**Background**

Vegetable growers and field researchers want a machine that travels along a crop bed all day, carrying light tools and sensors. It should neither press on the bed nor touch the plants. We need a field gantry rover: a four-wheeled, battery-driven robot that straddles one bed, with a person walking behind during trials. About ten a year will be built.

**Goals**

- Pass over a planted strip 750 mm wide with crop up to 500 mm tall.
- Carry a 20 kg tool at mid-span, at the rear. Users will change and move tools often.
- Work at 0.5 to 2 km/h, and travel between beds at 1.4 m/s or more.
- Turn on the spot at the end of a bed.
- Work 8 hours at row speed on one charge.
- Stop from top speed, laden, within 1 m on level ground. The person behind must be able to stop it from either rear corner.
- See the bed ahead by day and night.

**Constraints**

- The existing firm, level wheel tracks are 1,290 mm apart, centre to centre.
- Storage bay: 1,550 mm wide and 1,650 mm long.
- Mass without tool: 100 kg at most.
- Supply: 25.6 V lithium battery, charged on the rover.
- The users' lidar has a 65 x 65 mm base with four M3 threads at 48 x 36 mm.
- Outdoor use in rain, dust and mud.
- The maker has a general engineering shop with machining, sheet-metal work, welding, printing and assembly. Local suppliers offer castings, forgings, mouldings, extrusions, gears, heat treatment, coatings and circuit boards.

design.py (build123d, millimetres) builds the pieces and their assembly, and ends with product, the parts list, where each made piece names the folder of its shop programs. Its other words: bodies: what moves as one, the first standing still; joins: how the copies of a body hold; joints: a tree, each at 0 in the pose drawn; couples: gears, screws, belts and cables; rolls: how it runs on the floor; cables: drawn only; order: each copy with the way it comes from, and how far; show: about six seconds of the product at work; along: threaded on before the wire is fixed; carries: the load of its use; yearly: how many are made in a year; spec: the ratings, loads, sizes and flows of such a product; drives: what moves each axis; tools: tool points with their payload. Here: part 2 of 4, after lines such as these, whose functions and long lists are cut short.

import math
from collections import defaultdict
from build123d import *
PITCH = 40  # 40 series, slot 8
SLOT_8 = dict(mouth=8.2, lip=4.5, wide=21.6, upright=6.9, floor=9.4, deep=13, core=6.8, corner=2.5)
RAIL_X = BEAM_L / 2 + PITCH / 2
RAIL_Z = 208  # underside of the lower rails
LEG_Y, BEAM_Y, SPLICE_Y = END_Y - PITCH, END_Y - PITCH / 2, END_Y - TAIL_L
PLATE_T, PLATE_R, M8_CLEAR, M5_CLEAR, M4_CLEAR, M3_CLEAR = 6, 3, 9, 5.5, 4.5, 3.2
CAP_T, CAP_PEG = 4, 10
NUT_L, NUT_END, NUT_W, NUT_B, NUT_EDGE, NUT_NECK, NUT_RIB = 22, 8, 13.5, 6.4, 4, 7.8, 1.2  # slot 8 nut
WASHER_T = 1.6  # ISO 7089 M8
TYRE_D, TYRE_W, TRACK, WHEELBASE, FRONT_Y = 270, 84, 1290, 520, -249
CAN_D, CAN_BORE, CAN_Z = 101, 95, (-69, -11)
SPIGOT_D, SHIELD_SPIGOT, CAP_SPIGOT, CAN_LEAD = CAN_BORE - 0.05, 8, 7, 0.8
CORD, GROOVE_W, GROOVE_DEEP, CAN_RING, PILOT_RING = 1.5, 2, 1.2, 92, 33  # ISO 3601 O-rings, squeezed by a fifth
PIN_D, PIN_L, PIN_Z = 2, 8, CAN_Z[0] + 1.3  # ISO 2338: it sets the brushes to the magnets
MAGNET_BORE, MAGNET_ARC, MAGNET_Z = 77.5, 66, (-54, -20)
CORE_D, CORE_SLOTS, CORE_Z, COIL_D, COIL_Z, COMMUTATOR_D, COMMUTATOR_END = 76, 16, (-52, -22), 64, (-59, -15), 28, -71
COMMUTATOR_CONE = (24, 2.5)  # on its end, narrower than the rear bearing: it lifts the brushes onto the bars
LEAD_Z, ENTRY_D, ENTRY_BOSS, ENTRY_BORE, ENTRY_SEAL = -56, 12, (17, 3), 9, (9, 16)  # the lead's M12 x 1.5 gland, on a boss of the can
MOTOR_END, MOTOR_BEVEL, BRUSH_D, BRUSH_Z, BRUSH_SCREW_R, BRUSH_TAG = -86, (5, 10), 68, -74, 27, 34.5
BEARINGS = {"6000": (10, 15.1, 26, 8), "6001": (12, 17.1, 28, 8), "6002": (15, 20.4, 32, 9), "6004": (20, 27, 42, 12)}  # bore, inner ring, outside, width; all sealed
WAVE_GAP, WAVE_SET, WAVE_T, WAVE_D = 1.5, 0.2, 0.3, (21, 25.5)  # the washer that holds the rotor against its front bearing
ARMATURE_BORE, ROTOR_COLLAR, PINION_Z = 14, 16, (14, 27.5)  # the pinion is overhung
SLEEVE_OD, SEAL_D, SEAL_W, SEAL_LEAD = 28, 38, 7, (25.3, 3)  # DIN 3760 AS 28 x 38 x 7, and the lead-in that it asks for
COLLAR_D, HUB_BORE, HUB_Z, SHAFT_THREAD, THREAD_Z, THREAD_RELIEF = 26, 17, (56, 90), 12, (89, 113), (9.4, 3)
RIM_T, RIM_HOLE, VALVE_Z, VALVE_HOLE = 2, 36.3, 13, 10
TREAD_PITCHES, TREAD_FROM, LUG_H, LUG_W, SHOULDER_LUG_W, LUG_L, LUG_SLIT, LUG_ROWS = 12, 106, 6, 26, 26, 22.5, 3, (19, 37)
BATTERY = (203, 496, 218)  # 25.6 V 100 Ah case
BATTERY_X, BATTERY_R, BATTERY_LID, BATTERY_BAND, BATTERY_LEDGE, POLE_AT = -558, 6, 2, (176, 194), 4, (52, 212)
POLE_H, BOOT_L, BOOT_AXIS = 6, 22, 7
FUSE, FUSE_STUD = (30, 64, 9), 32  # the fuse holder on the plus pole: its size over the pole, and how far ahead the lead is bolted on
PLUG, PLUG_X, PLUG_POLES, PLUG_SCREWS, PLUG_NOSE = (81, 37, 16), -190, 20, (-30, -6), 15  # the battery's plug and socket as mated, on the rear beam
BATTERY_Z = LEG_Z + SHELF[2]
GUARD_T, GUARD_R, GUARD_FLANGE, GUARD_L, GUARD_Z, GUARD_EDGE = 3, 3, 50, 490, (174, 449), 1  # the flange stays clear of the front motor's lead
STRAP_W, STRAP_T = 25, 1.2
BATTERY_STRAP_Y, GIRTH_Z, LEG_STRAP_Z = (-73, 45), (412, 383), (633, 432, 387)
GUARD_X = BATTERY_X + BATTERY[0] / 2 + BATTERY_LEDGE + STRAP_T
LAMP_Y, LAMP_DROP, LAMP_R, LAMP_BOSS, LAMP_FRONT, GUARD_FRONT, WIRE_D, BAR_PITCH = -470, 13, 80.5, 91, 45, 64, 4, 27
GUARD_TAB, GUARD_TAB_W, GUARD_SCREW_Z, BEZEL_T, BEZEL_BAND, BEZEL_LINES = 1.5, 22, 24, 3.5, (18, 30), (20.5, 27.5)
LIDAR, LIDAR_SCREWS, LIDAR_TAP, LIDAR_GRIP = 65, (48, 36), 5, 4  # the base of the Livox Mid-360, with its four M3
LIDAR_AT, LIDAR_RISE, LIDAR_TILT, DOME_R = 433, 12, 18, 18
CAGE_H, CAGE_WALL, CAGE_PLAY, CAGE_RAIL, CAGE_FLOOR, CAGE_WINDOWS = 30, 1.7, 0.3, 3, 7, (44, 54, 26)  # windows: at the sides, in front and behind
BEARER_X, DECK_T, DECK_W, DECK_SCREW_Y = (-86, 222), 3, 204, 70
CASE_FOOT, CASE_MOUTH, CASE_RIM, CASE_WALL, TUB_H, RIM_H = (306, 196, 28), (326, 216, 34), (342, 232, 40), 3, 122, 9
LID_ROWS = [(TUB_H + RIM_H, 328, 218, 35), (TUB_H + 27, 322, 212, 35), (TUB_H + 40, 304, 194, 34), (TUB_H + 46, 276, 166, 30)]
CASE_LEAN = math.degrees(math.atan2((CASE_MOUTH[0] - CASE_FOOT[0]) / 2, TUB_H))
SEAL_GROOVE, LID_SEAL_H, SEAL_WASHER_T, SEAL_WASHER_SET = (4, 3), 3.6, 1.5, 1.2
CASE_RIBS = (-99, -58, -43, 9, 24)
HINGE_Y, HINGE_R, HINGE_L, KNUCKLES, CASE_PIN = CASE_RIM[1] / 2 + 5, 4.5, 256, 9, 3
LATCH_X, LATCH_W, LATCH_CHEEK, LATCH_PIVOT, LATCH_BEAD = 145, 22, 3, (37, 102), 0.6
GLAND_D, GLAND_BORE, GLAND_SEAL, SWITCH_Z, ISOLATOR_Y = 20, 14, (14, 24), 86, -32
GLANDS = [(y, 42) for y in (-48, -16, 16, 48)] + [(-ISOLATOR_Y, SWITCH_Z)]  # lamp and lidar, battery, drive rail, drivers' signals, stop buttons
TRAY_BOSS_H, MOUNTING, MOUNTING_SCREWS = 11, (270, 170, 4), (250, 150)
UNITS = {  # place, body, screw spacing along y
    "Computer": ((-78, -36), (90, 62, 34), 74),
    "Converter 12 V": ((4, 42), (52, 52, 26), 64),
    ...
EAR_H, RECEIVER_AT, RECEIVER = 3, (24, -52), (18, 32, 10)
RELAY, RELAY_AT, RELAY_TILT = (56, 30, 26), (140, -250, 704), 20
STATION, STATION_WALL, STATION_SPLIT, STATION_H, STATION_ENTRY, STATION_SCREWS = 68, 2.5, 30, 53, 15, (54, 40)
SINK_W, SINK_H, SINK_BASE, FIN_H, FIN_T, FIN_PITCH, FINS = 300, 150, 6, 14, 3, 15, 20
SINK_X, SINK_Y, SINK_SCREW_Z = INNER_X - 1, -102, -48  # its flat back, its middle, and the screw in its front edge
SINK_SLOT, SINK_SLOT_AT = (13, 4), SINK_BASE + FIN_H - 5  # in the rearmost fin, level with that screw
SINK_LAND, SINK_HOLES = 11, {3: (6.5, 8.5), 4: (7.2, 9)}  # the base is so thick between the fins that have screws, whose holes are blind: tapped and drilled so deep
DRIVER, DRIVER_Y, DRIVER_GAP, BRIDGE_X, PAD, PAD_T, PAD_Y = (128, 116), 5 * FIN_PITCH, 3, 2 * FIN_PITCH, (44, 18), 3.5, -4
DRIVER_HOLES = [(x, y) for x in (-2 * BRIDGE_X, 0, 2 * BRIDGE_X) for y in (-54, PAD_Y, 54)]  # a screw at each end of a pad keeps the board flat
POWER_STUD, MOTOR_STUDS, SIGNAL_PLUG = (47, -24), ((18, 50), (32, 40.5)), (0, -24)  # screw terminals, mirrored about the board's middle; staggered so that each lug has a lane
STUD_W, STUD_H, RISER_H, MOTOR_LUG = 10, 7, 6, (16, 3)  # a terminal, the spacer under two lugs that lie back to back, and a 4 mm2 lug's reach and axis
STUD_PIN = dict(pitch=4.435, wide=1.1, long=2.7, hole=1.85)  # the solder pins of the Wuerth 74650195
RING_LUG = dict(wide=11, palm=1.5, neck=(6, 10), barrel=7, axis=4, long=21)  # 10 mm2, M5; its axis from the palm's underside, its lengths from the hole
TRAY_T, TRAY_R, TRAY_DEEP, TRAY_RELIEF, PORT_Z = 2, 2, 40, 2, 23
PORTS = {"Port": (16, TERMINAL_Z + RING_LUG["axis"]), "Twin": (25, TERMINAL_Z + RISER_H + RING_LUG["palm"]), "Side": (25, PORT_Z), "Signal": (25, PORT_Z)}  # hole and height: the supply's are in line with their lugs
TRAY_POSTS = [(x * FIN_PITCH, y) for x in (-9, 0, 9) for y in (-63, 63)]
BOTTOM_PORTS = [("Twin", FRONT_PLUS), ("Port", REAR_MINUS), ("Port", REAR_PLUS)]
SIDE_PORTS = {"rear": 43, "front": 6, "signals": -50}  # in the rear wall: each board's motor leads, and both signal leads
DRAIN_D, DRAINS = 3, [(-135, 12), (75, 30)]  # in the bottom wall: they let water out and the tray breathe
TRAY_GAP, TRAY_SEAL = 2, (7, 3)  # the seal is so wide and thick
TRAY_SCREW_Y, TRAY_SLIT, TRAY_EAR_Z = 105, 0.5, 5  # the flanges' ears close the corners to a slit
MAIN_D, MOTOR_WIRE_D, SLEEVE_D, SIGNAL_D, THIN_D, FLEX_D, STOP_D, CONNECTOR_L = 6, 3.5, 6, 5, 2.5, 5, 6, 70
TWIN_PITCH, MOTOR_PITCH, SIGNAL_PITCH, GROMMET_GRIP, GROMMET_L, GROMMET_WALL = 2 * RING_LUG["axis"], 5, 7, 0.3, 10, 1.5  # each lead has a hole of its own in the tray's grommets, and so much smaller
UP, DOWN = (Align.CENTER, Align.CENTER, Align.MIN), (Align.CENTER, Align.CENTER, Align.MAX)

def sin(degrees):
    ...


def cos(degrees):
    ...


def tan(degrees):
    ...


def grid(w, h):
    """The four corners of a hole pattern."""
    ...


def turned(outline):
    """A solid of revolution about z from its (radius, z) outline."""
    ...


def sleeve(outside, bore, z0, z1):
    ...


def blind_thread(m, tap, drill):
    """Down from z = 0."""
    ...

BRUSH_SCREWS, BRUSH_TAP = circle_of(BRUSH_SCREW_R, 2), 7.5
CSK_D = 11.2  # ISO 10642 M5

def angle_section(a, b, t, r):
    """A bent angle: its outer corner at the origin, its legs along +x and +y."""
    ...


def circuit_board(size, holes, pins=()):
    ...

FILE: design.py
STUD_PINS = [(i * STUD_PIN["pitch"], j * STUD_PIN["pitch"]) for i in (-1, 0, 1) for j in (-1, 0, 1)]


def make_driver_board():  # two H-bridges and their brake relays
    return circuit_board(DRIVER, DRIVER_HOLES, [(s * POWER_STUD[0] + x, POWER_STUD[1] + y) for s in (-1, 1) for x, y in STUD_PINS])


def make_thermal_pad():
    with BuildPart() as pad:
        with BuildSketch():
            RectangleRounded(*PAD, 2)
        extrude(amount=PAD_T)
    return pad.part


def make_tray_seal():
    with BuildPart() as seal:
        with BuildSketch():
            RectangleRounded(SINK_W, SINK_H, 3)
            RectangleRounded(SINK_W - 2 * TRAY_SEAL[0], SINK_H - 2 * TRAY_SEAL[0], 3, mode=Mode.SUBTRACT)
        extrude(amount=TRAY_SEAL[1])
    return seal.part


DRIVER_SCREWS = [(s * DRIVER_Y + x, y) for s in (-1, 1) for x, y in DRIVER_HOLES]
SINK_SCREWS = {3: DRIVER_SCREWS, 4: TRAY_POSTS}


def sink_section():
    """x across, the flat back on y = 0, the fins toward +y."""
    with BuildSketch() as section:
        Rectangle(SINK_W, SINK_BASE, align=(Align.CENTER, Align.MIN))
        with Locations(*[(x, 0) for x in sorted({x for x, _ in DRIVER_SCREWS + TRAY_POSTS})]):
            Rectangle(FIN_PITCH, SINK_LAND, align=(Align.CENTER, Align.MIN))
        with Locations((0, (SINK_BASE + FIN_H + 1) / 2)):
            with GridLocations(FIN_PITCH, 0, FINS, 1):
                SlotOverall(SINK_BASE + FIN_H - 1, FIN_T, rotation=90)
    return section.sketch


SINK_TAP = (7, 8.5)  # in the front edge: tapped and drilled so deep
LAST_FIN = (FINS - 1) * FIN_PITCH / 2


def make_heat_sink():
    with BuildPart() as sink:
        extrude(sink_section(), amount=SINK_H / 2, both=True)
        for m, points in SINK_SCREWS.items():
            with Locations(*[Location((x, 0, z), (90, 0, 0)) for x, z in points]):
                add(blind_thread(m, *SINK_HOLES[m]), mode=Mode.SUBTRACT)
        with Locations(Location((-SINK_W / 2, SINK_BASE / 2, SINK_SCREW_Z), (0, -90, 0))):
            add(blind_thread(3, *SINK_TAP), mode=Mode.SUBTRACT)
        with BuildSketch(Plane.YZ.offset(LAST_FIN)):
            with Locations((SINK_SLOT_AT, SINK_SCREW_Z)):
                SlotOverall(*SINK_SLOT, rotation=90)
        extrude(amount=FIN_T, both=True, mode=Mode.SUBTRACT)
    return sink.part


TRAY_H = TRAY_DEEP + TRAY_T
TRAY_SLOT_Z = RAIL_X - SINK_X  # of the rail's slot, from the tray's back
TRAY_FLAT = (SINK_W - 2 * (TRAY_R + TRAY_T), SINK_H - 2 * (TRAY_R + TRAY_T))
TRAY_EARS = (SINK_W, SINK_H - 2 * (TRAY_T + TRAY_SLIT))  # lengths of the long and the short flanges, above their bends
TRAY_M3 = 3.6
BOTTOM_HOLES = [(x, *PORTS[kind]) for kind, x in BOTTOM_PORTS] + [(x, DRAIN_D, z) for x, z in DRAINS]  # place, diameter, height


def make_driver_tray():  # its back on z = 0 lies on the heat sink, with heat paste between; its top flange toward +y
    bend, rise = TRAY_R + TRAY_T, TRAY_H - TRAY_GAP
    with BuildPart() as tray:
        Box(*TRAY_FLAT, TRAY_T, align=UP)
        for turn in (0, 90, 180, 270):
            reach, long = TRAY_FLAT[turn % 180 > 0] / 2 + bend, TRAY_FLAT[turn % 180 == 0] / 2 - TRAY_RELIEF
            with BuildSketch(Plane((reach * cos(turn), reach * sin(turn), 0), x_dir=(-cos(turn), -sin(turn), 0), z_dir=(-sin(turn), cos(turn), 0))):
                add(angle_section(bend + 1, rise, TRAY_T, TRAY_R))
            extrude(amount=long, both=True)
        with BuildSketch(Plane.XY.offset(TRAY_EAR_Z)):
            with GridLocations(0, SINK_H - TRAY_T, 1, 2):
                Rectangle(TRAY_EARS[0], TRAY_T)
            with GridLocations(SINK_W - TRAY_T, 0, 2, 1):
                Rectangle(TRAY_T, TRAY_EARS[1])
        extrude(amount=rise - TRAY_EAR_Z)
        with Locations(*TRAY_POSTS):
            Hole(M4_CLEAR / 2)
        with Locations(*DRIVER_SCREWS):
            Hole(TRAY_M3 / 2)
        with BuildSketch(Plane.XZ):
            with Locations(*[(s * TRAY_SCREW_Y, TRAY_SLOT_Z) for s in (-1, 1)]):
                Circle(M5_CLEAR / 2)
        extrude(amount=-SINK_H, mode=Mode.SUBTRACT)
        with BuildSketch(Plane.XZ):  # lead ports and drains
            for x, d, z in BOTTOM_HOLES:
                with Locations((x, z)):
                    Circle(d / 2)
        extrude(amount=SINK_H, mode=Mode.SUBTRACT)
        with BuildSketch(Plane.YZ):
            with Locations(*[(y, PORT_Z) for y in SIDE_PORTS.values()]):
                Circle(PORTS["Side"][0] / 2)
        extrude(amount=SINK_W, mode=Mode.SUBTRACT)
    return tray.part


def make_tray_lid():  # no lead passes through it
    with BuildPart() as lid:
        with BuildSketch():
            RectangleRounded(SINK_W, SINK_H, 3)
            with Locations(*TRAY_POSTS):
                Circle(M4_CLEAR / 2, mode=Mode.SUBTRACT)
        extrude(amount=TRAY_T)
    return lid.part


# ================================================================ Standard parts
def hexagon(across, z0, z1):
    with BuildPart() as prism:
        with BuildSketch(Plane.XY.offset(z0)):
            RegularPolygon(across / 2, 6, major_radius=False)
        extrude(amount=z1 - z0)
    return prism.part


def socket_screw(d, length, washer=0):
    """ISO 4762, with a captive ISO 7089 washer if that has a thickness."""
    head, key, tip = {3: (5.5, 2.5, 0.36), 4: (7, 3, 0.48), 5: (8.5, 4, 0.6), 8: (13, 6, 0.6)}[d]
    under = [(d, 0), (d, washer), (head / 2, washer)] if washer else [(head / 2, 0)]
    with BuildPart() as screw:
        add(turned([(0, washer - length), (d / 2 - tip, washer - length), (d / 2, washer - length + tip), (d / 2, 0), *under, (head / 2, washer + 0.9 * d), (head / 2 - 0.09 * d, washer + d), (0, washer + d)]))
        add(hexagon(key, washer + 0.45 * d, washer + d), mode=Mode.SUBTRACT)
    return screw.part


def make_hexagon_screw():  # ISO 4017 M8 x 20, with a captive washer
    with BuildPart() as screw:
        add(hexagon(13, WASHER_T, WASHER_T + 5.3))
        add(turned([(0, 0), (8, 0), (8, WASHER_T + 4.2), (6.3, WASHER_T + 5.3), (0, WASHER_T + 5.3)]), mode=Mode.INTERSECT)
        add(turned([(0, WASHER_T - 20), (3.4, WASHER_T - 20), (4, WASHER_T - 19.4), (4, 0), (8, 0), (8, WASHER_T), (0, WASHER_T)]))
    return screw.part


def make_pivot_screw():  # the lamp's own M8 x 20, with a domed cap on its head
    with BuildPart() as screw:
        add(make_hexagon_screw())
        with Locations((0, 0, WASHER_T + 5.3)):
            Cylinder(5.5, 6.5, align=UP)
        fillet(screw.edges().sort_by(Axis.Z)[-1], 4.5)
    return screw.part


def make_countersunk_screw():  # ISO 10642 M5 x 16
    with BuildPart() as screw:
        add(turned([(0, -16), (2, -16), (2.5, -15.5), (2.5, -3.1), (CSK_D / 2, 0), (0, 0)]))
        add(hexagon(3, -2.2, 0), mode=Mode.SUBTRACT)
    return screw.part


def slot_nut(d, holes):
    """Its shoulders on z = 0, its length along x."""
    low = NUT_W / 2 - (NUT_B - NUT_EDGE)
    half = [(low, -NUT_B), (NUT_W / 2, -NUT_EDGE), (NUT_W / 2, 0), (NUT_NECK / 2, 0), (NUT_NECK / 2, NUT_RIB)]
    with BuildPart() as nut:
        with BuildSketch(Plane.YZ.offset(holes[0] - NUT_END)):
            Polygon(*half, *[(-y, z) for y, z in half[::-1]], align=None)
        extrude(amount=NUT_L if len(holes) == 1 else PITCH + 2 * NUT_END)
        with Locations(*[(x, 0) for x in holes]):
            Hole(d / 2)
    return nut.part


def make_hammer_nut():  # slot 6, M5
    with BuildPart() as nut:
        with BuildSketch(Plane.YZ):
            Polygon((-5, 0), (-5, -2.1), (-4, -3.1), (4, -3.1), (5, -2.1), (5, 0), (2.9, 0), (2.9, 1.3), (-2.9, 1.3), (-2.9, 0), align=None)
        extrude(amount=2.9, both=True)
        Hole(5 / 2)
    return nut.part


def make_t_bolt():  # slot 8, M8 x 40; the head's shoulders on z = 0
    with BuildPart() as bolt:
        with BuildSketch(Plane.YZ):
            Polygon((-9, 0), (-9, -2.5), (-6, -5.5), (6, -5.5), (9, -2.5), (9, 0), align=None)
        extrude(amount=4, both=True)
        add(turned([(0, -1), (3.99, -1), (3.99, 39.3), (3.3, 40), (0, 40)]))
    return bolt.part


def make_end_cap():
    with BuildPart() as cap:
        with BuildSketch():
            RectangleRounded(PITCH, 2 * PITCH, SLOT_8["corner"])
        extrude(amount=-CAP_T)
        chamfer(cap.faces().sort_by(Axis.Z)[0].edges(), 0.8)
        with GridLocations(0, PITCH, 1, 2):  # pegs for the core holes; their crush ribs are drawn plain
            Cylinder(SLOT_8["core"] / 2 + 0.04, CAP_PEG, align=UP)
        chamfer(cap.edges().group_by(Axis.Z)[-1], 0.8)
    return cap.part


def make_flange_nut():  # DIN 6923 M8
    with BuildPart() as nut:
        add(hexagon(13, 0, 8))
        add(turned([(0, 0), (8, 0), (8, 7), (6.2, 8), (0, 8)]), mode=Mode.INTERSECT)
        add(turned([(0, 0), (8.95, 0), (8.95, 1.2), (6.4, 2.3), (0, 2.3)]))
        Hole(8 / 2)
    return nut.part


def make_wheel_nut():  # ISO 7040 M12
    with BuildPart() as nut:
        add(hexagon(18, 0, 10.8))
        add(turned([(0, 10.8), (8.45, 10.8), (8.45, 13), (7.2, 14.4), (0, 14.4)]))
        Hole(SHAFT_THREAD / 2)
    return nut.part


def make_standoff():  # M4 x 40 + 8
    with BuildPart() as post:
        Cylinder(4.13, TRAY_DEEP, align=UP)
        chamfer(post.edges().filter_by(GeomType.CIRCLE), 0.56)
        with BuildSketch():
            RegularPolygon(7 / 2, 6, major_radius=False, rotation=30)
        extrude(amount=TRAY_DEEP, mode=Mode.INTERSECT)
        with Locations((0, 0, TRAY_DEEP)):
            Cylinder(4 / 2, 8, align=DOWN, mode=Mode.SUBTRACT)
        add(turned([(0, 0), (1.545, 0), (1.545, -1.05), (2, -1.05), (2, -7.58), (1.58, -8), (0, -8)]))
    return post.part


def parallel_key(key):
    with BuildPart() as part:
        with BuildSketch():
            SlotOverall(key["long"], key["w"])
        extrude(amount=key["w"])
        chamfer(part.faces().sort_by(Axis.Z)[0].edges() + part.faces().sort_by(Axis.Z)[-1].edges(), 0.3)
    return part.part


PORT_LEADS = {  # a lead's diameter, and the places of the leads in the grommet; x runs along the tray's depth
    "Port": (MAIN_D, [(0, 0)]),
    "Twin": (MAIN_D, [(-TWIN_PITCH / 2, 0), (TWIN_PITCH / 2, 0)]),
    "Side": (MOTOR_WIRE_D, grid(MOTOR_PITCH, MOTOR_PITCH)),
    "Signal": (SIGNAL_D, [(0, -SIGNAL_PITCH / 2), (0, SIGNAL_PITCH / 2)]),
}


def grommet_sleeve(kind, grow=0):
    """The outline of the rubber sleeve that stands inward round the leads."""
    d, leads = PORT_LEADS[kind]
    r = d / 2 + GROMMET_WALL + grow
    return taut([(x, y, r) for x, y in leads]) if len(leads) > 1 else Face(Wire.make_circle(r))


def port_grommet(kind):  # for a 2 mm panel; its holes are drawn as the leads stretch them
    (d, leads), port = PORT_LEADS[kind], PORTS[kind][0]
    with BuildPart() as grommet:
        with Locations((0, 0, 1), (0, 0, -TRAY_T - 1)):
            Cylinder(port / 2 + 3, 2)
        fillet(grommet.edges(), 0.8)
        Cylinder(port / 2, TRAY_T, align=DOWN)
        extrude(grommet_sleeve(kind), amount=-GROMMET_L)
        with Locations(*leads):
            Hole(d / 2)
    return grommet.part


def make_supply_terminal():
    with BuildPart() as block:
        Box(STUD_W, STUD_W, STUD_H, align=UP)
        chamfer(block.edges().group_by(Axis.Z)[-1], 0.3)
        Hole(5 / 2)  # M5
        with Locations(*[pin for pin in STUD_PINS if any(pin)]):
            Box(STUD_PIN["wide"], STUD_PIN["wide"], STUD_PIN["long"], align=DOWN)
    return block.part


def make_ring_lug():  # its barrel along x, drawn filled by the crimped lead
    wide, palm, (flat, round_), barrel, axis, long = RING_LUG.values()
    with BuildPart() as lug:
        with BuildSketch():
            Circle(wide / 2)
            Rectangle(flat, wide, align=(Align.MIN, Align.CENTER))
            Circle(5.3 / 2, mode=Mode.SUBTRACT)
        extrude(amount=palm)
        with BuildSketch(Plane.XZ):  # where the tube is pressed flat
            Polygon((flat, 0), (round_, 0), (round_, axis + barrel / 2 + 0.1), (flat, palm), align=None)
        extrude(amount=barrel / 2 + 0.1, both=True)
        with BuildSketch(Plane.YZ.offset(round_)):
            with Locations((0, axis)):
                Circle(barrel / 2)
        extrude(amount=long - round_)
    return lug.part


def make_corner_sealer():  # fills the bend relief and covers the slit from inside; the tray's corner on the z axis
    bend = TRAY_R + TRAY_T
    wide, outside = bend + TRAY_RELIEF, (Align.MAX, Align.MAX, Align.MIN)
    with BuildPart() as bead:
        Box(wide, wide, TRAY_EAR_Z, align=outside)
        with Locations((-TRAY_T, -TRAY_T)):
            Box(wide - TRAY_T, wide - TRAY_T, TRAY_H - TRAY_GAP, align=outside)
        with Locations((-bend, -bend)):
            Box(wide, wide, TRAY_T, align=outside, mode=Mode.SUBTRACT)
    return bead.part


def inner_ring(size):
    bore, ring, _, wide = BEARINGS[size]
    return sleeve(ring, bore, 0, wide)


def outer_ring(size):
    _, ring, outside, wide = BEARINGS[size]
    r, face = outside / 2, outside / 2 - 0.18 * (outside - ring)
    return turned([(ring / 2 + 0.15, 0.3), (face, 0.3), (face, 0), (r, 0), (r, wide), (face, wide), (face, wide - 0.3), (ring / 2 + 0.15, wide - 0.3)])


def make_shaft_seal():  # the air side on z = 0
    r, h, w = SLEEVE_OD / 2, (SEAL_D - SLEEVE_OD) / 2, SEAL_W
    ring = [(0.93, 0), (1, 0.1), (1, 0.9), (0.93, 1), (0.76, 1), (0.72, 0.95), (0.72, 0.28)]
    lips = [(0.3, 0.28), (0.25, 0.42), (0.4, 0.6), (0.36, 0.88), (0.23, 0.95), (0, 0.72), (0.205, 0.28), (0, 0.1), (0, 0.04), (0.22, 0)]
    return turned([(r + a * h, b * w) for a, b in ring + lips])


def o_ring(bore):
    with BuildPart() as ring:
        Torus((bore + CORD) / 2, CORD / 2)
    return ring.part


def make_wave_washer():  # three waves, 2.4 high when free; its middle on z = 0
    inner, outer = WAVE_D[0] / 2, WAVE_D[1] / 2
    swing = (WAVE_GAP + WAVE_SET - WAVE_T) / 2
    with BuildPart() as washer:
        for first in range(0, 360, 60):
            for angle in range(first, first + 61, 10):
                with BuildSketch(Plane.XZ.rotated((0, 0, angle))):
                    with Locations(((inner + outer) / 2, swing * cos(3 * angle))):
                        Rectangle(outer - inner, WAVE_T)
            loft()
    return washer.part


def parallel_pin(d, long):  # ISO 2338
    with BuildPart() as pin:
        Cylinder(d / 2, long, align=UP)
        chamfer(pin.edges().filter_by(GeomType.CIRCLE), d / 10)
    return pin.part


# ================================================================ Bought motor parts, tyres
ENTRY_AT = Location((-CAN_D / 2 - ENTRY_BOSS[1], 0, LEAD_Z), (0, -90, 0))  # the face of the lead's boss
ENTRY_WALL = (CAN_D - CAN_BORE) / 2 + ENTRY_BOSS[1]


def make_stator():
    with BuildPart() as stator:
        add(sleeve(CAN_D, CAN_BORE, *CAN_Z))
        chamfer(stator.edges().filter_by(GeomType.CIRCLE).group_by(SortBy.RADIUS)[0], CAN_LEAD)  # leads the O-rings in
        with Locations(ENTRY_AT):
            Cylinder(ENTRY_BOSS[0] / 2, ENTRY_WALL - 1, align=DOWN)
            Cylinder(ENTRY_D / 2, ENTRY_WALL + 1, align=DOWN, mode=Mode.SUBTRACT)  # M12 x 1.5
        with Locations((-CAN_D / 2, 0, CAN_Z[0])):
            Box(CAN_D - CAN_BORE + 2, PIN_D + 0.1, 2 * (PIN_Z - CAN_Z[0]), align=UP, mode=Mode.SUBTRACT)  # notch for the cap's pin
        with BuildSketch(Plane.XY.offset(MAGNET_Z[0])):  # four ferrite magnets
            Circle(CAN_BORE / 2 + 0.5)
            Circle(MAGNET_BORE / 2, mode=Mode.SUBTRACT)
            with PolarLocations(0, 4):
                Polygon((0, 0), (CAN_D, -CAN_D * tan(45 - MAGNET_ARC / 2)), (CAN_D, CAN_D * tan(45 - MAGNET_ARC / 2)), align=None, mode=Mode.SUBTRACT)
        extrude(amount=MAGNET_Z[1] - MAGNET_Z[0])
    return stator.part


def make_motor_gland():  # M12 x 1.5; its cap nut squeezes the seal onto the lead, and so takes a pull off the brush tags
    with BuildPart() as gland:
        add(turned([(0, -ENTRY_WALL), (ENTRY_D / 2, -ENTRY_WALL), (ENTRY_D / 2, 0), (7.5, 0), (7.5, 1), (ENTRY_D / 2, 1), (ENTRY_D / 2, 14), (6.8, 14), (6.8, 16.5), (5, 19), (0, 19)]))
        add(hexagon(14, 1, 4.6))
        add(hexagon(14, 7, 14))
        Hole(SLEEVE_D / 2 + 0.5)
        add(sleeve(ENTRY_BORE, SLEEVE_D, ENTRY_SEAL[0], 19), mode=Mode.SUBTRACT)
    return gland.part


def armature_slots():
    with BuildSketch() as slots:
        with PolarLocations(0, CORE_SLOTS):
            Polygon((17, -1.5), (COIL_D / 2 - 1, -4), (COIL_D / 2 - 1, 4), (17, 1.5), align=None)
    return slots.sketch


def make_armature():
    with BuildPart() as core:
        with BuildSketch(Plane.XY.offset(CORE_Z[0])):
            Circle(CORE_D / 2)
            Circle(ARMATURE_BORE / 2, mode=Mode.SUBTRACT)
            add(armature_slots(), mode=Mode.SUBTRACT)
            with PolarLocations(CORE_D / 2 - 3, CORE_SLOTS):
                Rectangle(10, 2, mode=Mode.SUBTRACT)
        extrude(amount=CORE_Z[1] - CORE_Z[0])
    return core.part


def make_winding():  # with its commutator
    bore, r, bar, cone_end = ARMATURE_BORE / 2, COIL_D / 2, COMMUTATOR_D / 2, COMMUTATOR_END - COMMUTATOR_CONE[1]
    with BuildPart() as winding:
        add(turned([(bore, CORE_Z[1]), (r, CORE_Z[1]), (r, COIL_Z[1] - 4), (r - 4, COIL_Z[1]), (bore, COIL_Z[1])]))
        with BuildSketch(Plane.XY.offset(CORE_Z[0])):
            add(armature_slots())
        extrude(amount=CORE_Z[1] - CORE_Z[0])
        add(turned([(bore, CORE_Z[0]), (r, CORE_Z[0]), (r, COIL_Z[0] + 4), (r - 4, COIL_Z[0]), (bar, COIL_Z[0]), (bar, COMMUTATOR_END), (COMMUTATOR_CONE[0] / 2, cone_end), (bore, cone_end)]))
    return winding.part

def make_brush_plate():
    with BuildPart() as plate:
        add(sleeve(BRUSH_D, COMMUTATOR_D + 6, BRUSH_Z, BRUSH_Z + 2))
        with Locations((0, 0, BRUSH_Z + 2)):
            with PolarLocations(BRUSH_SCREW_R - 2, 4, 45):
                Box(15, 10, 10, align=UP)  # holders, with their springs
        with Locations((0, 0, BRUSH_Z + 4)):
            with PolarLocations(COMMUTATOR_D / 2 + 2, 4, 45):
                Box(6, 6, 6, align=UP)  # carbon brushes
        with Locations((-BRUSH_TAG, 0, BRUSH_Z + 2)):
            Box(1.5, 8, LEAD_Z - BRUSH_Z + 1, align=(Align.MIN, Align.CENTER, Align.MIN))  # tags for the lead
        Hole(COMMUTATOR_D / 2)
        with Locations(*BRUSH_SCREWS):
            Hole(M3_CLEAR / 2)
    return plate.part


def both_walls(points, crown):
    """A tyre's half section mirrored about its middle: two arcs on each side and one over the crown."""
    flip = lambda p: (p[0], -p[1])
    for side in (points, [flip(p) for p in points]):
        yield Edge.make_three_point_arc(*side[:3])
        yield Edge.make_three_point_arc(*side[2:])
    yield Edge.make_three_point_arc(points[-1], (crown, 0), flip(points[-1]))


TYRE_WALL = [(64, 32.5), (88, 41.5), (110, 40), (120.5, 33), (126, 21)]
TREAD_WALL = [(64, 30), (88, 40.5), (112, 42.5), (125, 36), (132, 22)]
TYRE_LINING = [(58, 19), (76, 34), (106, 35), (116, 29), (120.5, 19)]
TYRE_BEAD = [(50, 19), (50, 23.5), (51.2, 26.4), (54, 28), (60, 28.6)]


def tyre_room(gap=0):
    lining = [(r - gap * (k > 1) + gap * (k == 0), z - gap) for k, (r, z) in enumerate(TYRE_LINING)]
    r, z = lining[0]
    return Face(Wire([*both_walls(lining, TYRE_D / 2 - LUG_H - 6 - gap), Edge.make_line((r, z), (r, -z))]))


def make_tyre():  # 4.10/3.50-4, block tread
    beads, pitch = TYRE_BEAD[1:] + TYRE_WALL[:1], 360 / TREAD_PITCHES
    bead_line = Wire.make_polygon([(r, -z) for r, z in beads[::-1]] + beads, close=False)
    with BuildPart() as sector:  # one pitch of the tread
        with BuildSketch(Plane.YZ.rotated((0, 0, pitch / 4))):
            add(lug_outline(LUG_W))
            with GridLocations(0, 2 * LUG_ROWS[1], 1, 2):
                add(lug_outline(SHOULDER_LUG_W))
        extrude(amount=TYRE_D)
        with BuildSketch(Plane.YZ.rotated((0, 0, 3 * pitch / 4))):
            with GridLocations(0, 2 * LUG_ROWS[0], 1, 2):
                add(lug_outline(LUG_W))
        extrude(amount=TYRE_D)
        with BuildSketch(Plane.XZ):
            add(Face(Wire([*both_walls(TREAD_WALL, TYRE_D / 2), Edge.make_line(TREAD_WALL[0], (TREAD_WALL[0][0], -TREAD_WALL[0][1]))])))
            Rectangle(2 * TREAD_FROM, 2 * TYRE_W, mode=Mode.SUBTRACT)
        revolve(axis=Axis.Z, revolution_arc=pitch, mode=Mode.INTERSECT)
        with BuildSketch(Plane.XZ):
            add(Face(Wire([*both_walls(TYRE_WALL, TYRE_D / 2 - LUG_H), *bead_line.edges()])))
        revolve(axis=Axis.Z, revolution_arc=pitch)
        with BuildSketch(Plane.XZ.rotated((0, 0, -pitch))):
            add(tyre_room())
            with Locations((TYRE_LINING[0][0] + 1, 0)):
                Rectangle(20, 2 * TYRE_BEAD[0][1] - 2, align=(Align.MAX, Align.CENTER))
        revolve(axis=Axis.Z, revolution_arc=3 * pitch, mode=Mode.SUBTRACT)
    skin = [face for face in sector.faces() if 0.01 < math.degrees(math.atan2(face.center(CenterOf.MASS).Y, face.center(CenterOf.MASS).X)) < pitch - 0.01]
    return Solid(Shell([face.rotate(Axis.Z, k * pitch - pitch / 4) for k in range(TREAD_PITCHES) for face in skin]))


def lug_outline(wide):
    """Two waisted blocks with a slit between them; x runs round the tyre."""
    half = [(LUG_SLIT / 2, -wide / 2), (LUG_L / 2 + 2, -wide / 2), (LUG_L / 2 + 2, -wide / 4), (LUG_L / 2 - 3, 0), (LUG_L / 2 + 2, wide / 4), (LUG_L / 2 + 2, wide / 2), (LUG_SLIT / 2, wide / 2)]
    with BuildSketch() as lug:
        with PolarLocations(0, 2):
            Polygon(*half, align=None)
    return lug.sketch


def make_inner_tube():
    with BuildPart() as tube:
        with BuildSketch(Plane.XZ):
            add(tyre_room())
            add(tyre_room(1.5), mode=Mode.SUBTRACT)
        revolve(axis=Axis.Z)
        with Locations(Location((TYRE_LINING[0][0] + 1, 0, VALVE_Z), (0, -90, 0))):  # its bent valve
            Cylinder(4, 22, align=UP)
        with Locations((TYRE_LINING[0][0] - 17, 0, VALVE_Z)):
            Cylinder(3.5, 22, align=UP)
    return tube.part


# ================================================================ Bought equipment
def make_battery():
    w, long, high = BATTERY
    with BuildPart() as battery:
        with BuildSketch():
            RectangleRounded(w, long, BATTERY_R)
        extrude(amount=BATTERY_BAND[0])
        with BuildSketch(Plane.XY.offset(BATTERY_BAND[0])):
            RectangleRounded(w + 2 * BATTERY_LEDGE, long + 2 * BATTERY_LEDGE, BATTERY_R)
        extrude(amount=BATTERY_BAND[1] - BATTERY_BAND[0])
        with BuildSketch(Plane.XY.offset(BATTERY_BAND[1])):
            RectangleRounded(w + 2 * BATTERY_LID, long + 2 * BATTERY_LID, BATTERY_R)
        extrude(amount=high - BATTERY_BAND[1])
        chamfer(battery.faces().sort_by(Axis.Z)[-1].edges(), 2)
        for z, wide, tall in ((BATTERY_BAND[0] - 10, 124, 16), (BATTERY_BAND[1] - 6, 100, 15)):  # handle lugs, and the grips just above them
            with BuildSketch(Plane.XY.offset(z)):
                RectangleRounded(wide, long + 20, 5)
            extrude(amount=tall)
        with Locations(*[(x, s * long / 2, 4) for x in (-75, -48, -20, 20, 48, 75) for s in (-1, 1)]):
            Box(3, 2, BATTERY_BAND[0] - 18, align=UP, mode=Mode.SUBTRACT)
        with Locations(*[(s * POLE_AT[0], POLE_AT[1], high) for s in (-1, 1)]):
            Box(28, 28, POLE_H, align=UP)
            with Locations((0, 0, POLE_H)):
                Cylinder(8 / 2, 14, align=DOWN, mode=Mode.SUBTRACT)  # M8
    return battery.part


def make_terminal_boot():  # over a ring lug and its M8 bolt
    with BuildPart() as boot:
        Cylinder(10, 14, align=UP)
        fillet(boot.edges().sort_by(Axis.Z)[-1], 4)
        with Locations(Location((0, 0, BOOT_AXIS), (0, 90, 0))):
            Cylinder(5.5, BOOT_L, align=UP)
        Cylinder(8 / 2, 12, align=DOWN)
    return boot.part


def make_terminal_fuse():  # bolted on the plus pole, whose top is z = 0; it carries the lead's lug on a second thread
    w, long, high = FUSE
    with BuildPart() as holder:
        with BuildSketch():
            with Locations((0, -FUSE_STUD / 2)):
                RectangleRounded(w, long, 4)
        extrude(amount=high)
        chamfer(holder.edges().group_by(Axis.Z)[-1], 1.5)
        with BuildSketch():
            with Locations((0, -FUSE_STUD)):
                RectangleRounded(w, long - FUSE_STUD, 4)
        extrude(amount=0.2 - POLE_H)
        Cylinder(8 / 2, 12, align=DOWN)
        with Locations((0, -FUSE_STUD, high)):
            Cylinder(8 / 2, 14, align=DOWN, mode=Mode.SUBTRACT)  # M8
    return holder.part


def plug_nose():
    """The part of the plug that enters the socket; its cut corner is the key."""
    w, high = PLUG[1] - 4, PLUG[2] - 4
    with BuildPart() as nose:
        with BuildSketch(Plane.YZ.offset(PLUG_NOSE / 2)):
            Polygon((-w / 2, 2), (w / 2, 2), (w / 2, high - 2), (w / 2 - 4, high + 2), (-w / 2, high + 2), align=None)
        extrude(amount=-PLUG_NOSE / 2)
    return nose.part


def make_battery_socket():  # on the battery's leads, so that a charger plugs in where the rover does
    with BuildPart() as socket:
        with Locations((PLUG_NOSE / 2, 0)):
            Box((PLUG[0] + PLUG_NOSE) / 2, *PLUG[1:], align=(Align.MAX, Align.CENTER, Align.MIN))
        fillet(socket.edges().filter_by(Axis.X), 1.5)
        add(plug_nose(), mode=Mode.SUBTRACT)
        with Locations(*[(x, 0) for x in PLUG_SCREWS]):
            Hole(M5_CLEAR / 2)
    return socket.part


def make_battery_plug():
    with BuildPart() as plug:
        with Locations((PLUG_NOSE / 2, 0, 1)):
            Box((PLUG[0] - PLUG_NOSE) / 2, PLUG[1], PLUG[2] - 2, align=(Align.MIN, Align.CENTER, Align.MIN))
        fillet(plug.edges().filter_by(Axis.X), 1.5)
        add(plug_nose())
    return plug.part


def rounded_loft(rows):
    """Through rounded rectangles: z, length, width, corner radius."""
    with BuildPart() as body:
        for z, long, wide, r in rows:
            with BuildSketch(Plane.XY.offset(z)):
                RectangleRounded(long, wide, r)
        loft(ruled=True)
    return body.part


def end_wall(y, z):
    """A place on the outside of the tub's left end."""
    return Plane((CASE_FOOT[0] / 2 + z * tan(CASE_LEAN), y, z), x_dir=(0, 1, 0), z_dir=(cos(CASE_LEAN), 0, -sin(CASE_LEAN))).location


def fitting(y, z):
    """The same place, on a sealing washer."""
    return end_wall(y, z) * Pos(0, 0, SEAL_WASHER_SET)


def inset(row, by):
    return (row[0] - 2 * by, row[1] - 2 * by, row[2] - by)


def case_ribs(outline):
    with BuildPart() as ribs:
        for x in CASE_RIBS:
            with BuildSketch(Plane.YZ.offset(x)):
                Polygon(*outline, align=None)
                Polygon(*[(-y, z) for y, z in outline[::-1]], align=None)
            extrude(amount=2, both=True)
    return ribs.part


LATCH_AT = {s: Location((s * LATCH_X, CASE_RIM[2] - CASE_RIM[1] / 2, 0), (0, 0, -90)) for s in (-1, 1)}  # x forward from the middle of the rim's corners
LATCH_PIN_AT, LATCH_SPAN = Location((LATCH_PIVOT[0], 0, LATCH_PIVOT[1]), (90, 0, 0)), LATCH_W + 0.6 + 2 * LATCH_CHEEK
HINGE_AT, LEDGE_Z = Location((0, HINGE_Y, TUB_H), (0, 90, 0)), TUB_H + RIM_H


def case_pin(long, play=0):
    with BuildPart() as pin:
        Cylinder((CASE_PIN + play) / 2, long)
    return pin.part


def knuckles(first, way):
    """Every other knuckle of the hinge, on a web that runs down to the tub's rim or up to the lid's."""
    pitch = HINGE_L / KNUCKLES
    with BuildPart() as row:
        for k in range(first, KNUCKLES, 2):
            with BuildSketch(Plane.YZ.offset((k + 0.5) * pitch - HINGE_L / 2)):
                with Locations((HINGE_Y, TUB_H)):
                    Circle(HINGE_R)
                    Rectangle(HINGE_Y - CASE_RIM[1] / 2 + 2, HINGE_R, align=(Align.MAX, Align.MIN if way > 0 else Align.MAX))
                    Circle(CASE_PIN / 2 + 0.05 * (way > 0), mode=Mode.SUBTRACT)
            extrude(amount=pitch / 2 - 0.25, both=True)
    return row.part


def latch_cheeks():
    u, z = LATCH_PIVOT
    with BuildPart() as cheeks:
        with BuildSketch(Plane.XZ):
            Polygon((-4, 56), (26, 56), (u + 5, z - 6), (u + 5, z + 6), (u, TUB_H - RIM_H + 1), (-4, TUB_H - RIM_H + 1), align=None)
            with Locations(LATCH_PIVOT):
                Circle(CASE_PIN / 2, mode=Mode.SUBTRACT)
        extrude(amount=LATCH_SPAN / 2, both=True)
        Box(4 * u, LATCH_SPAN - 2 * LATCH_CHEEK, 2 * TUB_H, mode=Mode.SUBTRACT)
    return cheeks.part


def latch_keeper():
    """A straight ledge on the lid's corner, with the bead that the latch snaps over."""
    u = CASE_RIM[2]
    with BuildPart() as keeper:
        with BuildSketch(Plane.XZ):
            Polygon((u - 14, TUB_H + 1), (u + 0.5, TUB_H + 1), (u + 0.5, LEDGE_Z), (u - 1, LEDGE_Z + LATCH_BEAD), (u - 2, LEDGE_Z), (u - 14, LEDGE_Z), align=None)
        extrude(amount=LATCH_W / 2, both=True)
    return keeper.part


def make_case_tub():
    rim = CASE_RIM[1] / 2
    with BuildPart() as tub:
        add(rounded_loft([(0, *CASE_FOOT), (TUB_H, *CASE_MOUTH)]))
        add(rounded_loft([(TUB_H - RIM_H, *inset(CASE_RIM, 1)), (TUB_H, *CASE_RIM)]))
        add(case_ribs([(rim - 16, TUB_H - 36), (rim - 1, TUB_H - RIM_H - 2), (rim - 1, TUB_H - 2), (rim - 16, TUB_H - 2)]))
        add(knuckles(0, -1))
        with Locations(*LATCH_AT.values()):
            add(latch_cheeks())
        add(rounded_loft([(CASE_WALL, *inset(CASE_FOOT, CASE_WALL - CASE_WALL * tan(CASE_LEAN))), (TUB_H, *inset(CASE_MOUTH, CASE_WALL))]), mode=Mode.SUBTRACT)
        with Locations(*[(x, y, TRAY_BOSS_H) for x, y in grid(*MOUNTING_SCREWS)]):  # bosses with M4 inserts
            Cylinder(6, TRAY_BOSS_H - 1, align=DOWN)
            Cylinder(4 / 2, 8, align=DOWN, mode=Mode.SUBTRACT)
        with Locations(*[end_wall(*place) for place in GLANDS]):
            Cylinder(GLAND_D / 2 + 0.15, 4 * CASE_WALL, mode=Mode.SUBTRACT)
        with Locations(end_wall(ISOLATOR_Y, SWITCH_Z)):
            Cylinder(22.3 / 2, 4 * CASE_WALL, mode=Mode.SUBTRACT)
    return tub.part


def lid_body():
    with BuildPart() as body:
        add(rounded_loft([(TUB_H, *CASE_RIM), (TUB_H + RIM_H, *inset(CASE_RIM, 1))]))
        add(rounded_loft(LID_ROWS))
    return body.part


def lid_seal(play, high):
    """Stands on the floor of its groove in the lid's rim."""
    with BuildPart() as ring:
        with BuildSketch(Plane.XY.offset(TUB_H + SEAL_GROOVE[1])):
            RectangleRounded(*inset(CASE_MOUTH, play - SEAL_GROOVE[0]))
            RectangleRounded(*inset(CASE_MOUTH, -play), mode=Mode.SUBTRACT)
        extrude(amount=-high)
    return ring.part


def make_case_lid():
    rim = CASE_RIM[1] / 2
    with BuildPart() as lid:
        add(lid_body())
        add(case_ribs([(rim - 14, TUB_H + 2), (rim - 1.5, TUB_H + 2), (rim - 1.5, TUB_H + RIM_H + 2), (rim - 14, TUB_H + 30)]))
        with BuildPart(mode=Mode.PRIVATE) as bands:  # raised bands over the lid's ends
            add(rounded_loft([(z + 1.5 * (k > 0) - 1 * (k == 0), long + 5, wide, r) for k, (z, long, wide, r) in enumerate(LID_ROWS)]))
            with Locations(*[(s * CASE_RIM[0] / 2, y, TUB_H) for s in (-1, 1) for y in (-44, 0, 44)]):
                Box(70, 26, 60, align=UP, mode=Mode.INTERSECT)
        add(bands.part)
        add(knuckles(1, 1))
        with Locations(*LATCH_AT.values()):
            add(latch_keeper())
        add(lid_seal(0, SEAL_GROOVE[1]), mode=Mode.SUBTRACT)
        add(rounded_loft([(TUB_H, *inset(CASE_MOUTH, CASE_WALL))] + [(z - CASE_WALL * (k > 1), *inset(row, CASE_WALL + 1)) for k, (z, *row) in enumerate(LID_ROWS) if k]), mode=Mode.SUBTRACT)
    return lid.part


def case_envelope():
    with BuildPart() as body:
        add(rounded_loft([(0, *CASE_FOOT), (TUB_H, *CASE_MOUTH)]))
        add(rounded_loft([(TUB_H - RIM_H, *inset(CASE_RIM, 1)), (TUB_H, *CASE_RIM)]))
        add(lid_body())
    return body.part


def make_case_latch():
    """Pivoted on the tub and shut: its hook lies behind the keeper's bead, and a push down on the lever frees it."""
    u, (pivot_u, pivot_z) = CASE_RIM[2], LATCH_PIVOT
    back = [(u - 5.5, LEDGE_Z + 14), (u + 2, LEDGE_Z + 13), (u + 14, TUB_H + 2), (u + 46, TUB_H - 26), (u + 42, TUB_H - 45), (u + 10, TUB_H - 34), (pivot_u - 5, pivot_z - 7)]
    hook = [(pivot_u - 5, pivot_z + 7), (u + 1, pivot_z + 9), (u + 1, LEDGE_Z + LATCH_BEAD + 0.2), (u - 1, LEDGE_Z + LATCH_BEAD + 0.2), (u - 2.2, LEDGE_Z), (u - 6, LEDGE_Z)]
    with BuildPart() as latch:
        with BuildSketch(Plane.XZ) as side:
            Polygon(*hook[::-1], *back[::-1], align=None)
            fillet([side.vertices().sort_by_distance((*corner, 0))[0] for corner in back[1:]], 4)
            with Locations(LATCH_PIVOT):
                Circle(CASE_PIN / 2 + 0.05, mode=Mode.SUBTRACT)
        extrude(amount=LATCH_W / 2, both=True)
        with BuildSketch(Plane.XY):  # the lever narrows toward its end
            with GridLocations(0, LATCH_W, 1, 2):
                Polygon((u + 4, 0), (u + 48, -4), (u + 48, 4), align=None)
        extrude(amount=LEDGE_Z + 14, mode=Mode.SUBTRACT)
    return latch.part


def make_case_wrap():
    """The rain cover, rolled up over the case's left front corner."""
    with BuildPart() as wrap:
        with BuildSketch(Plane.XY.offset(TUB_H + 18)):
            with BuildLine():
                Spline((104, -104), (108, -126), (122, -134), (140, -131), (160, -135), (182, -126), (192, -104), tangents=((0, -1), (0, 1)))
                Line((192, -104), (104, -104))
            make_face()
        revolve(axis=Axis((0, -104, TUB_H + 18), (1, 0, 0)))
        with Locations((138, -134, TUB_H + 6), (184, -126, TUB_H + 6)):
            Sphere(19, rotation=(90, 0, 0))
        add(case_envelope(), mode=Mode.SUBTRACT)
        with Locations(LATCH_AT[1] * Pos(0, 0, LEDGE_Z + 15)):  # it lies over the left latch
            Box(2 * CASE_RIM[2] + 34, LATCH_SPAN + 1, TUB_H, align=DOWN, mode=Mode.SUBTRACT)
    return max(wrap.solids(), key=lambda s: s.volume)


def make_gland():  # M20 x 1.5
    with BuildPart() as gland:
        add(turned([(0, -10), (GLAND_D / 2, -10), (GLAND_D / 2, 18), (11, 18), (11, 22), (8.5, 26), (0, 26)]))
        add(hexagon(24, 0, 5))
        add(hexagon(24, 8, 18))
        Hole(GLAND_BORE / 2)
    return gland.part


def lock_nut(across, d):
    with BuildPart() as nut:
        add(hexagon(across, -5, 0))
        Hole(d / 2)
    return nut.part


STATION_GLAND = Location((0, STATION / 2, STATION_ENTRY), (-90, 0, 0))


def station_shell(floor):
    """Closed at that height, and open at the split."""
    with BuildPart() as shell:
        with BuildSketch(Plane.XY.offset(STATION_SPLIT)):
            RectangleRounded(STATION, STATION, 5)
        extrude(amount=floor - STATION_SPLIT)
        offset(amount=-STATION_WALL, openings=shell.faces().sort_by_distance((0, 0, STATION_SPLIT))[0])
    return shell.part


def make_stop_box():
    with BuildPart() as box:
        add(station_shell(0))
        with Locations(STATION_GLAND):
            Cylinder(GLAND_D / 2 + 3, 8, align=DOWN)
            Cylinder(GLAND_D / 2, 8, align=DOWN, mode=Mode.SUBTRACT)  # M20
        with Locations(*grid(*STATION_SCREWS)):
            Cylinder(M4_CLEAR / 2, STATION_WALL, align=UP, mode=Mode.SUBTRACT)
    return box.part


def make_stop_lid():  # its gasket and four captive screws are left out
    with BuildPart() as lid:
        add(station_shell(STATION_H))
        Hole(22.3 / 2)
    return lid.part


def make_stop_body():  # 22 mm
    with BuildPart() as body:
        Cylinder(29.5 / 2, 11, align=UP)
        fillet(body.edges().group_by(Axis.Z)[-1], 1.2)
        Cylinder(22 / 2, 13, align=DOWN)
        with Locations((0, 0, 11)):
            Cylinder(9.17, 12, mode=Mode.SUBTRACT)  # the head's stem slides here
    return body.part


def make_stop_head():
    with BuildPart() as head:
        with Locations((0, 0, 20)):
            Cylinder(20, 19, align=UP)
        fillet(head.edges().group_by(Axis.Z)[-1], 9.5)
        fillet(head.edges().group_by(Axis.Z)[0], 1.5)
        with Locations((0, 0, 10.2)):
            Cylinder(9.02, 26, align=UP)
        with BuildSketch(Plane.XY.offset(39)):  # arrows that show the way to turn
            for a in (0, 120, 240):
                SlotArc(CenterArc((0, 0), 7.6, a, 60), 1.4)
                with Locations(Location((7.6 * cos(a), 7.6 * sin(a), 0), (0, 0, a + 30))):
                    RegularPolygon(2.8, 3)
        extrude(amount=-0.7, mode=Mode.SUBTRACT)
    return head.part


def make_stop_nut():
    with BuildPart() as nut:
        with Locations((0, 0, -5)):
            Cylinder(29 / 2, 6)
            with PolarLocations(29 / 2, 12):
                Cylinder(1.45, 6, mode=Mode.SUBTRACT)
            Hole(22 / 2)
    return nut.part


STOP_TERMINAL = (0, 19, -39)


def make_stop_contacts():
    with BuildPart() as contacts:
        with Locations((0, 0, -16)):
            Box(29.5, 29.5, 6)  # coupling on the body's end
        fillet(contacts.edges().filter_by(Axis.Z), 2)
        with Locations((0, 0, -33)):
            Box(9.7, 38, 28)
        with Locations(*[(0, s * STOP_TERMINAL[1], STOP_TERMINAL[2]) for s in (-1, 1)]):
            Box(4.5, 12, 4.5, mode=Mode.SUBTRACT)  # the wires go in here
        with Locations((0, -14, -47), (0, 14, -47)):
            Cylinder(3.25, 6, mode=Mode.SUBTRACT)
            with Locations((0, 0, 2.2)):
                Cylinder(2.75, 2.4)  # terminal screws
            with Locations((0, 0, 1)):
                Box(5.5, 1, 1.6, mode=Mode.SUBTRACT)
    return contacts.part


def make_isolator():  # 22 mm, with its key
    with BuildPart() as body:
        add(turned([(0, -36), (10.5, -36), (10.5, -12), (11, -12), (11, 0), (19, 0), (19, 8), (9, 12), (9, 18), (0, 18)]))
        with Locations((0, 0, 18)):
            Box(38, 8, 16, align=UP)
    return body.part


def potted_unit(name):
    """A unit with an ear at each end."""
    _, (w, long, high), span = UNITS[name]
    with BuildPart() as unit:
        with BuildSketch():
            RectangleRounded(min(w, 24), span + 10, 3)
            with Locations((0, span / 2), (0, -span / 2)):
                Circle(M4_CLEAR / 2, mode=Mode.SUBTRACT)
        extrude(amount=EAR_H)
        if name == "Contactor":
            Cylinder(w / 2, high - 10, align=UP)
            with Locations((0, 10, high - 10), (0, -10, high - 10)):
                Cylinder(4, 10, align=UP)  # M8 studs
        else:
            Box(w, long, high, align=UP)
        if name in ("Computer", "Converter 12 V"):
            with Locations((0, 0, high)):
                with GridLocations(6, 0, int(w / 6) - 1, 1):
                    Box(3.5, long, 10, align=DOWN, mode=Mode.SUBTRACT)  # cooling fins
        if name == "Fuse block":
            with Locations((0, 0, high)):
                with GridLocations(0, 10, 1, 5):
                    Box(19, 5, 6, align=UP)  # blade fuses
    return unit.part


def block(w, long, high, r=2):
    with BuildPart() as part:
        Box(w, long, high, align=UP)
        fillet(part.edges(), r)
    return part.part


def make_relay():  # its leads run along x
    with BuildPart() as relay:
        Box(*RELAY)
        fillet(relay.edges(), 2)
        with Locations((RELAY[0] / 6, 0, 0)):
            Box(3, RELAY[1] + 2, RELAY[2] + 2)  # rim of its socket
    return relay.part


def make_connector():  # two poles, keyed, its leads along z; plug and socket are drawn mated, as one
    with BuildPart() as plug:
        add(rounded_loft([(-CONNECTOR_L / 2, 10, 9, 3), (-21, 22, 15, 4), (16, 24, 16, 4), (28, 18, 13, 4), (CONNECTOR_L / 2, 11, 9, 3)]))
        with Locations((0, 8, 0)):
            Box(8, 5, 20)  # latch
    return plug.part


def make_lamp_bowl():  # z forward from the pivots
    r = LAMP_R - 1.5
    with BuildPart() as bowl:
        with BuildSketch(Plane.XZ):
            with BuildLine():
                Line((0, -52), (24, -52))
                ThreePointArc((24, -52), (62, -34), (r, 6))
                Polyline((r, 6), (r, BEZEL_BAND[0]), *[(LAMP_R, z) for z in BEZEL_BAND], (r, BEZEL_BAND[1] + 1), (r, LAMP_FRONT - 4), (r - 4, LAMP_FRONT), (70, LAMP_FRONT), (70, 36), (r - 2, 36), (r - 2, 6))
                ThreePointArc((r - 2, 6), (60.5, -32.6), (24, -50))
                Polyline((24, -50), (0, -50), (0, -52))
            make_face()
        revolve(axis=Axis.Z)
        add([sleeve(2 * LAMP_R, 2 * LAMP_R - 1.2, z - 0.4, z + 0.4) for z in BEZEL_LINES], mode=Mode.SUBTRACT)
        with BuildSketch():  # a strap from each pivot to the bezel
            Circle(LAMP_R + GUARD_TAB)
            Circle(r - 2, mode=Mode.SUBTRACT)
            with Locations((0, LAMP_DROP / 2)):
                Rectangle(3 * LAMP_R, GUARD_TAB_W + LAMP_DROP / 2, mode=Mode.INTERSECT)
        extrude(amount=BEZEL_BAND[0] - 0.5)
        for s in (-1, 1):
            with Locations(Location((s * LAMP_BOSS, LAMP_DROP, 0), (0, 90 * s, 0))):
                Cylinder(10, 20, align=DOWN)
                Cylinder(8 / 2, 18, align=DOWN, mode=Mode.SUBTRACT)  # M8
        with Locations(Location((0, 0, GUARD_SCREW_Z), (0, 90, 0))):
            Hole(3 / 2)  # M3, for the guard
    return bowl.part


def make_lamp_reflector():
    with BuildPart() as reflector:
        with BuildSketch(Plane.XZ):
            with BuildLine():
                ThreePointArc((0, 4), (42, 13), (68, 34))
                Polyline((68, 34), (74, 34), (74, 36), (67, 36))
                ThreePointArc((67, 36), (41, 14.8), (0, 6))
                Line((0, 6), (0, 4))
            make_face()
        revolve(axis=Axis.Z)
        with Locations((0, 32, 11), (0, -34, 11)):
            Cylinder(21, 20, align=UP)  # the two LED projectors
        with Locations((0, 0, 5)):
            Box(96, 12, 30, align=UP)
    return reflector.part


def make_lamp_lens():
    with BuildPart() as lens:
        with BuildSketch(Plane.XZ):
            with BuildLine():
                ThreePointArc((0, 50), (36, 48), (70, 42))
                Polyline((70, 42), (70, 36), (68, 36), (68, 40.4))
                ThreePointArc((68, 40.4), (36, 46), (0, 48))
                Line((0, 48), (0, 50))
            make_face()
        revolve(axis=Axis.Z)
    return lens.part


def make_lamp_bar():
    with BuildPart() as bar:
        with BuildSketch(Plane.XY.offset(35)):
            SlotOverall(96, 8)
        extrude(amount=8)
    return bar.part


def make_lamp_guard():
    r = LAMP_R - WIRE_D / 2
    with BuildPart() as guard:
        with BuildSketch(Plane.XY.offset(GUARD_FRONT - WIRE_D / 2)):
            Circle(LAMP_R)
            Circle(LAMP_R - WIRE_D, mode=Mode.SUBTRACT)
        extrude(amount=WIRE_D)
        fillet(guard.edges().filter_by(GeomType.CIRCLE), 0.4 * WIRE_D)
        for k in range(-2, 3):
            y = k * BAR_PITCH + 7 * (k == 0)
            with Locations(Location((0, y, GUARD_FRONT + WIRE_D * 0.8), (0, 90, 0))):
                Cylinder(WIRE_D / 2, 2 * math.sqrt(r * r - y * y) + 10)
        with BuildSketch(Plane.XY.offset(BEZEL_BAND[0])):  # a tab down each side of the bezel
            Circle(LAMP_R + GUARD_TAB)
            Circle(LAMP_R, mode=Mode.SUBTRACT)
            Rectangle(3 * LAMP_R, GUARD_TAB_W, mode=Mode.INTERSECT)
        extrude(amount=GUARD_FRONT - BEZEL_BAND[0])
        with GridLocations(2 * LAMP_R - 1, 0, 2, 1):
            with Locations((0, 0, GUARD_FRONT - 3)):
                Box(3, 14, 5.5)
        with Locations(Location((0, 0, GUARD_SCREW_Z), (0, 90, 0))):
            Hole(M3_CLEAR / 2)
    return guard.part


def tie_plane(along):
    """Square to the boom, so far ahead of the lidar's middle; in the wedge's coordinates."""
    return Plane((along, 0, 0), x_dir=(0, 1, 0), z_dir=(1, 0, 0))


LIDAR_H = CAGE_H - CAGE_FLOOR


def make_lidar_body():  # x forward
    half = LIDAR / 2
    with BuildPart() as body:
        Box(LIDAR, LIDAR, LIDAR_H, align=UP)
        chamfer(body.edges().filter_by(Axis.Z), 1.5)
        for s in (-1, 1):  # finned flanks
            with BuildSketch(Plane.XZ.offset(s * half)):
                with Locations((0, LIDAR_H / 2 - 0.5)):
                    with GridLocations(6, 0, 7, 1):
                        RectangleRounded(4.6, LIDAR_H - 4, 1.5)
            extrude(amount=-s * 9, mode=Mode.SUBTRACT)
        with Locations((half, 0, LIDAR_H / 2)):
            Box(2, LIDAR - 4, LIDAR_H - 2, mode=Mode.SUBTRACT)
        with Locations((0, 0, LIDAR_H)):
            Cylinder(DOME_R + 9, 2, align=UP)
            with PolarLocations(DOME_R + 6, 4, 45):
                Cylinder(2.2, 4.5, align=UP)  # screws of the dome's flange
        with Locations(*grid(*LIDAR_SCREWS)):
            Cylinder(3 / 2, LIDAR_TAP, align=UP, mode=Mode.SUBTRACT)  # M3
    return body.part


def make_lidar_face():
    with BuildPart() as face:
        with Locations((LIDAR / 2 - 0.5, 0, LIDAR_H / 2)):
            Box(1, LIDAR - 4, LIDAR_H - 2)
    return face.part


def dome(r, wall=0):
    with BuildPart() as shell:
        with BuildSketch(Plane.XZ.shift_origin((0, 0, LIDAR_H + 2))):
            for radius, mode in ((r, Mode.ADD), (r - wall, Mode.SUBTRACT))[:1 + bool(wall)]:
                with BuildLine():
                    Polyline((0, 2 + radius), (0, 0), (radius, 0), (radius, 2))
                    RadiusArc((radius, 2), (0, 2 + radius), -radius)
                make_face(mode=mode)
        revolve(axis=Axis.Z)
    return shell.part


# ================================================================ Straps and ties
def band(outline, wide=STRAP_W, t=STRAP_T, lean=0):
    """A closed band round a convex outline in x, y, as wide along z; lean shifts it along z as y rises."""
    inner = Wire.make_polygon(outline)
    plane = Plane((0, 0, -wide / 2), x_dir=(1, 0, 0), z_dir=(0, -lean, 1))
    if lean:
        inner = Wire.make_polygon([(x, y * math.hypot(1, lean)) for x, y in outline])
    with BuildPart() as loop:
        with BuildSketch(plane):
            add(Face(inner.offset_2d(t * math.hypot(1, lean))))
            add(Face(inner), mode=Mode.SUBTRACT)
        extrude(amount=wide, dir=(0, 0, 1))
    return loop.part


def taut(posts, grow=0):
    """The face inside a line drawn tight round posts (x, y, radius), which are listed anticlockwise."""
    ways = [math.degrees(math.atan2(b[1] - a[1], b[0] - a[0]) - math.acos((a[2] - b[2]) / math.dist(a[:2], b[:2]))) for a, b in zip(posts, posts[1:] + posts[:1])]
    rim = lambda post, angle: (post[0] + (post[2] + grow) * cos(angle), post[1] + (post[2] + grow) * sin(angle))
    edges = []
    for k, post in enumerate(posts):
        arrive, leave = ways[k - 1], ways[k - 1] + (ways[k] - ways[k - 1]) % 360
        edges += [Edge.make_three_point_arc(rim(post, arrive), rim(post, (arrive + leave) / 2), rim(post, leave)), Edge.make_line(rim(post, leave), rim(posts[(k + 1) % len(posts)], leave))]
    return Face(Wire(edges))


def tight_band(posts, wide=STRAP_W, t=STRAP_T):
    with BuildPart() as loop:
        with BuildSketch():
            add(taut(posts, t))
            add(taut(posts), mode=Mode.SUBTRACT)
        extrude(amount=wide / 2, both=True)
    return loop.part


PROFILE_CORNERS = [(x, y, SLOT_8["corner"]) for x, y in grid(PITCH - 2 * SLOT_8["corner"], 2 * PITCH - 2 * SLOT_8["corner"])]


def strip(points, wide, t):
    """A free length of webbing along a curve in x, y: so wide in that plane, and t along z."""
    middle = Edge.make_spline([(x, y, 0) for x, y in points])
    count = 4 * len(points)
    sides = [[middle @ (k / count) + (middle % (k / count)).cross(Vector(0, 0, s * wide / 2)) for k in range(count + 1)] for s in (1, -1)]
    with BuildPart() as length:
        with BuildSketch(Plane.XY.offset(-t / 2)):
            with BuildLine():
                Spline(*sides[0])
                Spline(*sides[1])
                Line(sides[0][0], sides[1][0])
                Line(sides[0][-1], sides[1][-1])
            make_face()
        extrude(amount=t)
    return length.part


def with_tails(loop, *tails):
    with BuildPart() as strap:
        add(loop)
        for place, tail in tails:
            with Locations(place):
                add(tail)
    return strap.part


def case_strap(low, high):
    """x across the case's width, y up from its foot."""
    side = [(DECK_W / 2, -DECK_T), (CASE_RIM[1] / 2, TUB_H - RIM_H - 2), (CASE_RIM[1] / 2, TUB_H + RIM_H + 2)] + [(wide / 2, z) for z, _, wide, _ in LID_ROWS[1:]]
    rear = [side[0], (HINGE_Y + HINGE_R, TUB_H - HINGE_R), (HINGE_Y + HINGE_R, TUB_H + HINGE_R)] + side[-2:]  # over the hinge
    return band(rear + [(-x, y) for x, y in side[::-1]], 22, lean=(high - low) / LID_ROWS[-1][0])


BATTERY_EDGE = BATTERY[0] / 2 + BATTERY_LEDGE


def make_battery_strap():
    """Over the battery and under the rail; x from the battery's middle, y up from its foot."""
    rail, under = -RAIL_X - BATTERY_X, RAIL_Z - BATTERY_Z
    side = [(BATTERY[0] / 2, 0), (BATTERY_EDGE, BATTERY_BAND[0]), (BATTERY_EDGE, BATTERY_BAND[1]), (BATTERY[0] / 2 + BATTERY_LID, BATTERY[2])]
    return band([(rail - PITCH / 2, under), (rail + PITCH / 2, under)] + side + [(-x, y) for x, y in side[::-1]])


GIRTH_OUT, GIRTH_IN = BATTERY_X - BATTERY_EDGE - STRAP_T, GUARD_X + GUARD_T
GIRTH_POSTS = [(BATTERY_X - BATTERY[0] / 2 + BATTERY_R, BATTERY_R - BATTERY[1] / 2, BATTERY_R), *[(x - RAIL_X, y - LEG_Y, r) for x, y, r in PROFILE_CORNERS[:2]],
               (GUARD_X - GUARD_R, GUARD_R - BATTERY[1] / 2, GUARD_R + GUARD_T)]  # the front corners of battery, leg and guard


def girth_loop():
    rear = [(x, -y, r) for x, y, r in GIRTH_POSTS[::-1]]
    rear[0] = (GIRTH_IN - GUARD_EDGE, GUARD_L - BATTERY[1] / 2 - GUARD_T - GUARD_EDGE, GUARD_EDGE)  # the guard's rounded edge
    return tight_band(GIRTH_POSTS + rear + [(GIRTH_OUT + 0.5, y, 0.5) for y in (BATTERY_STRAP_Y[1] + STRAP_W / 2, BATTERY_STRAP_Y[0] - STRAP_W / 2)])
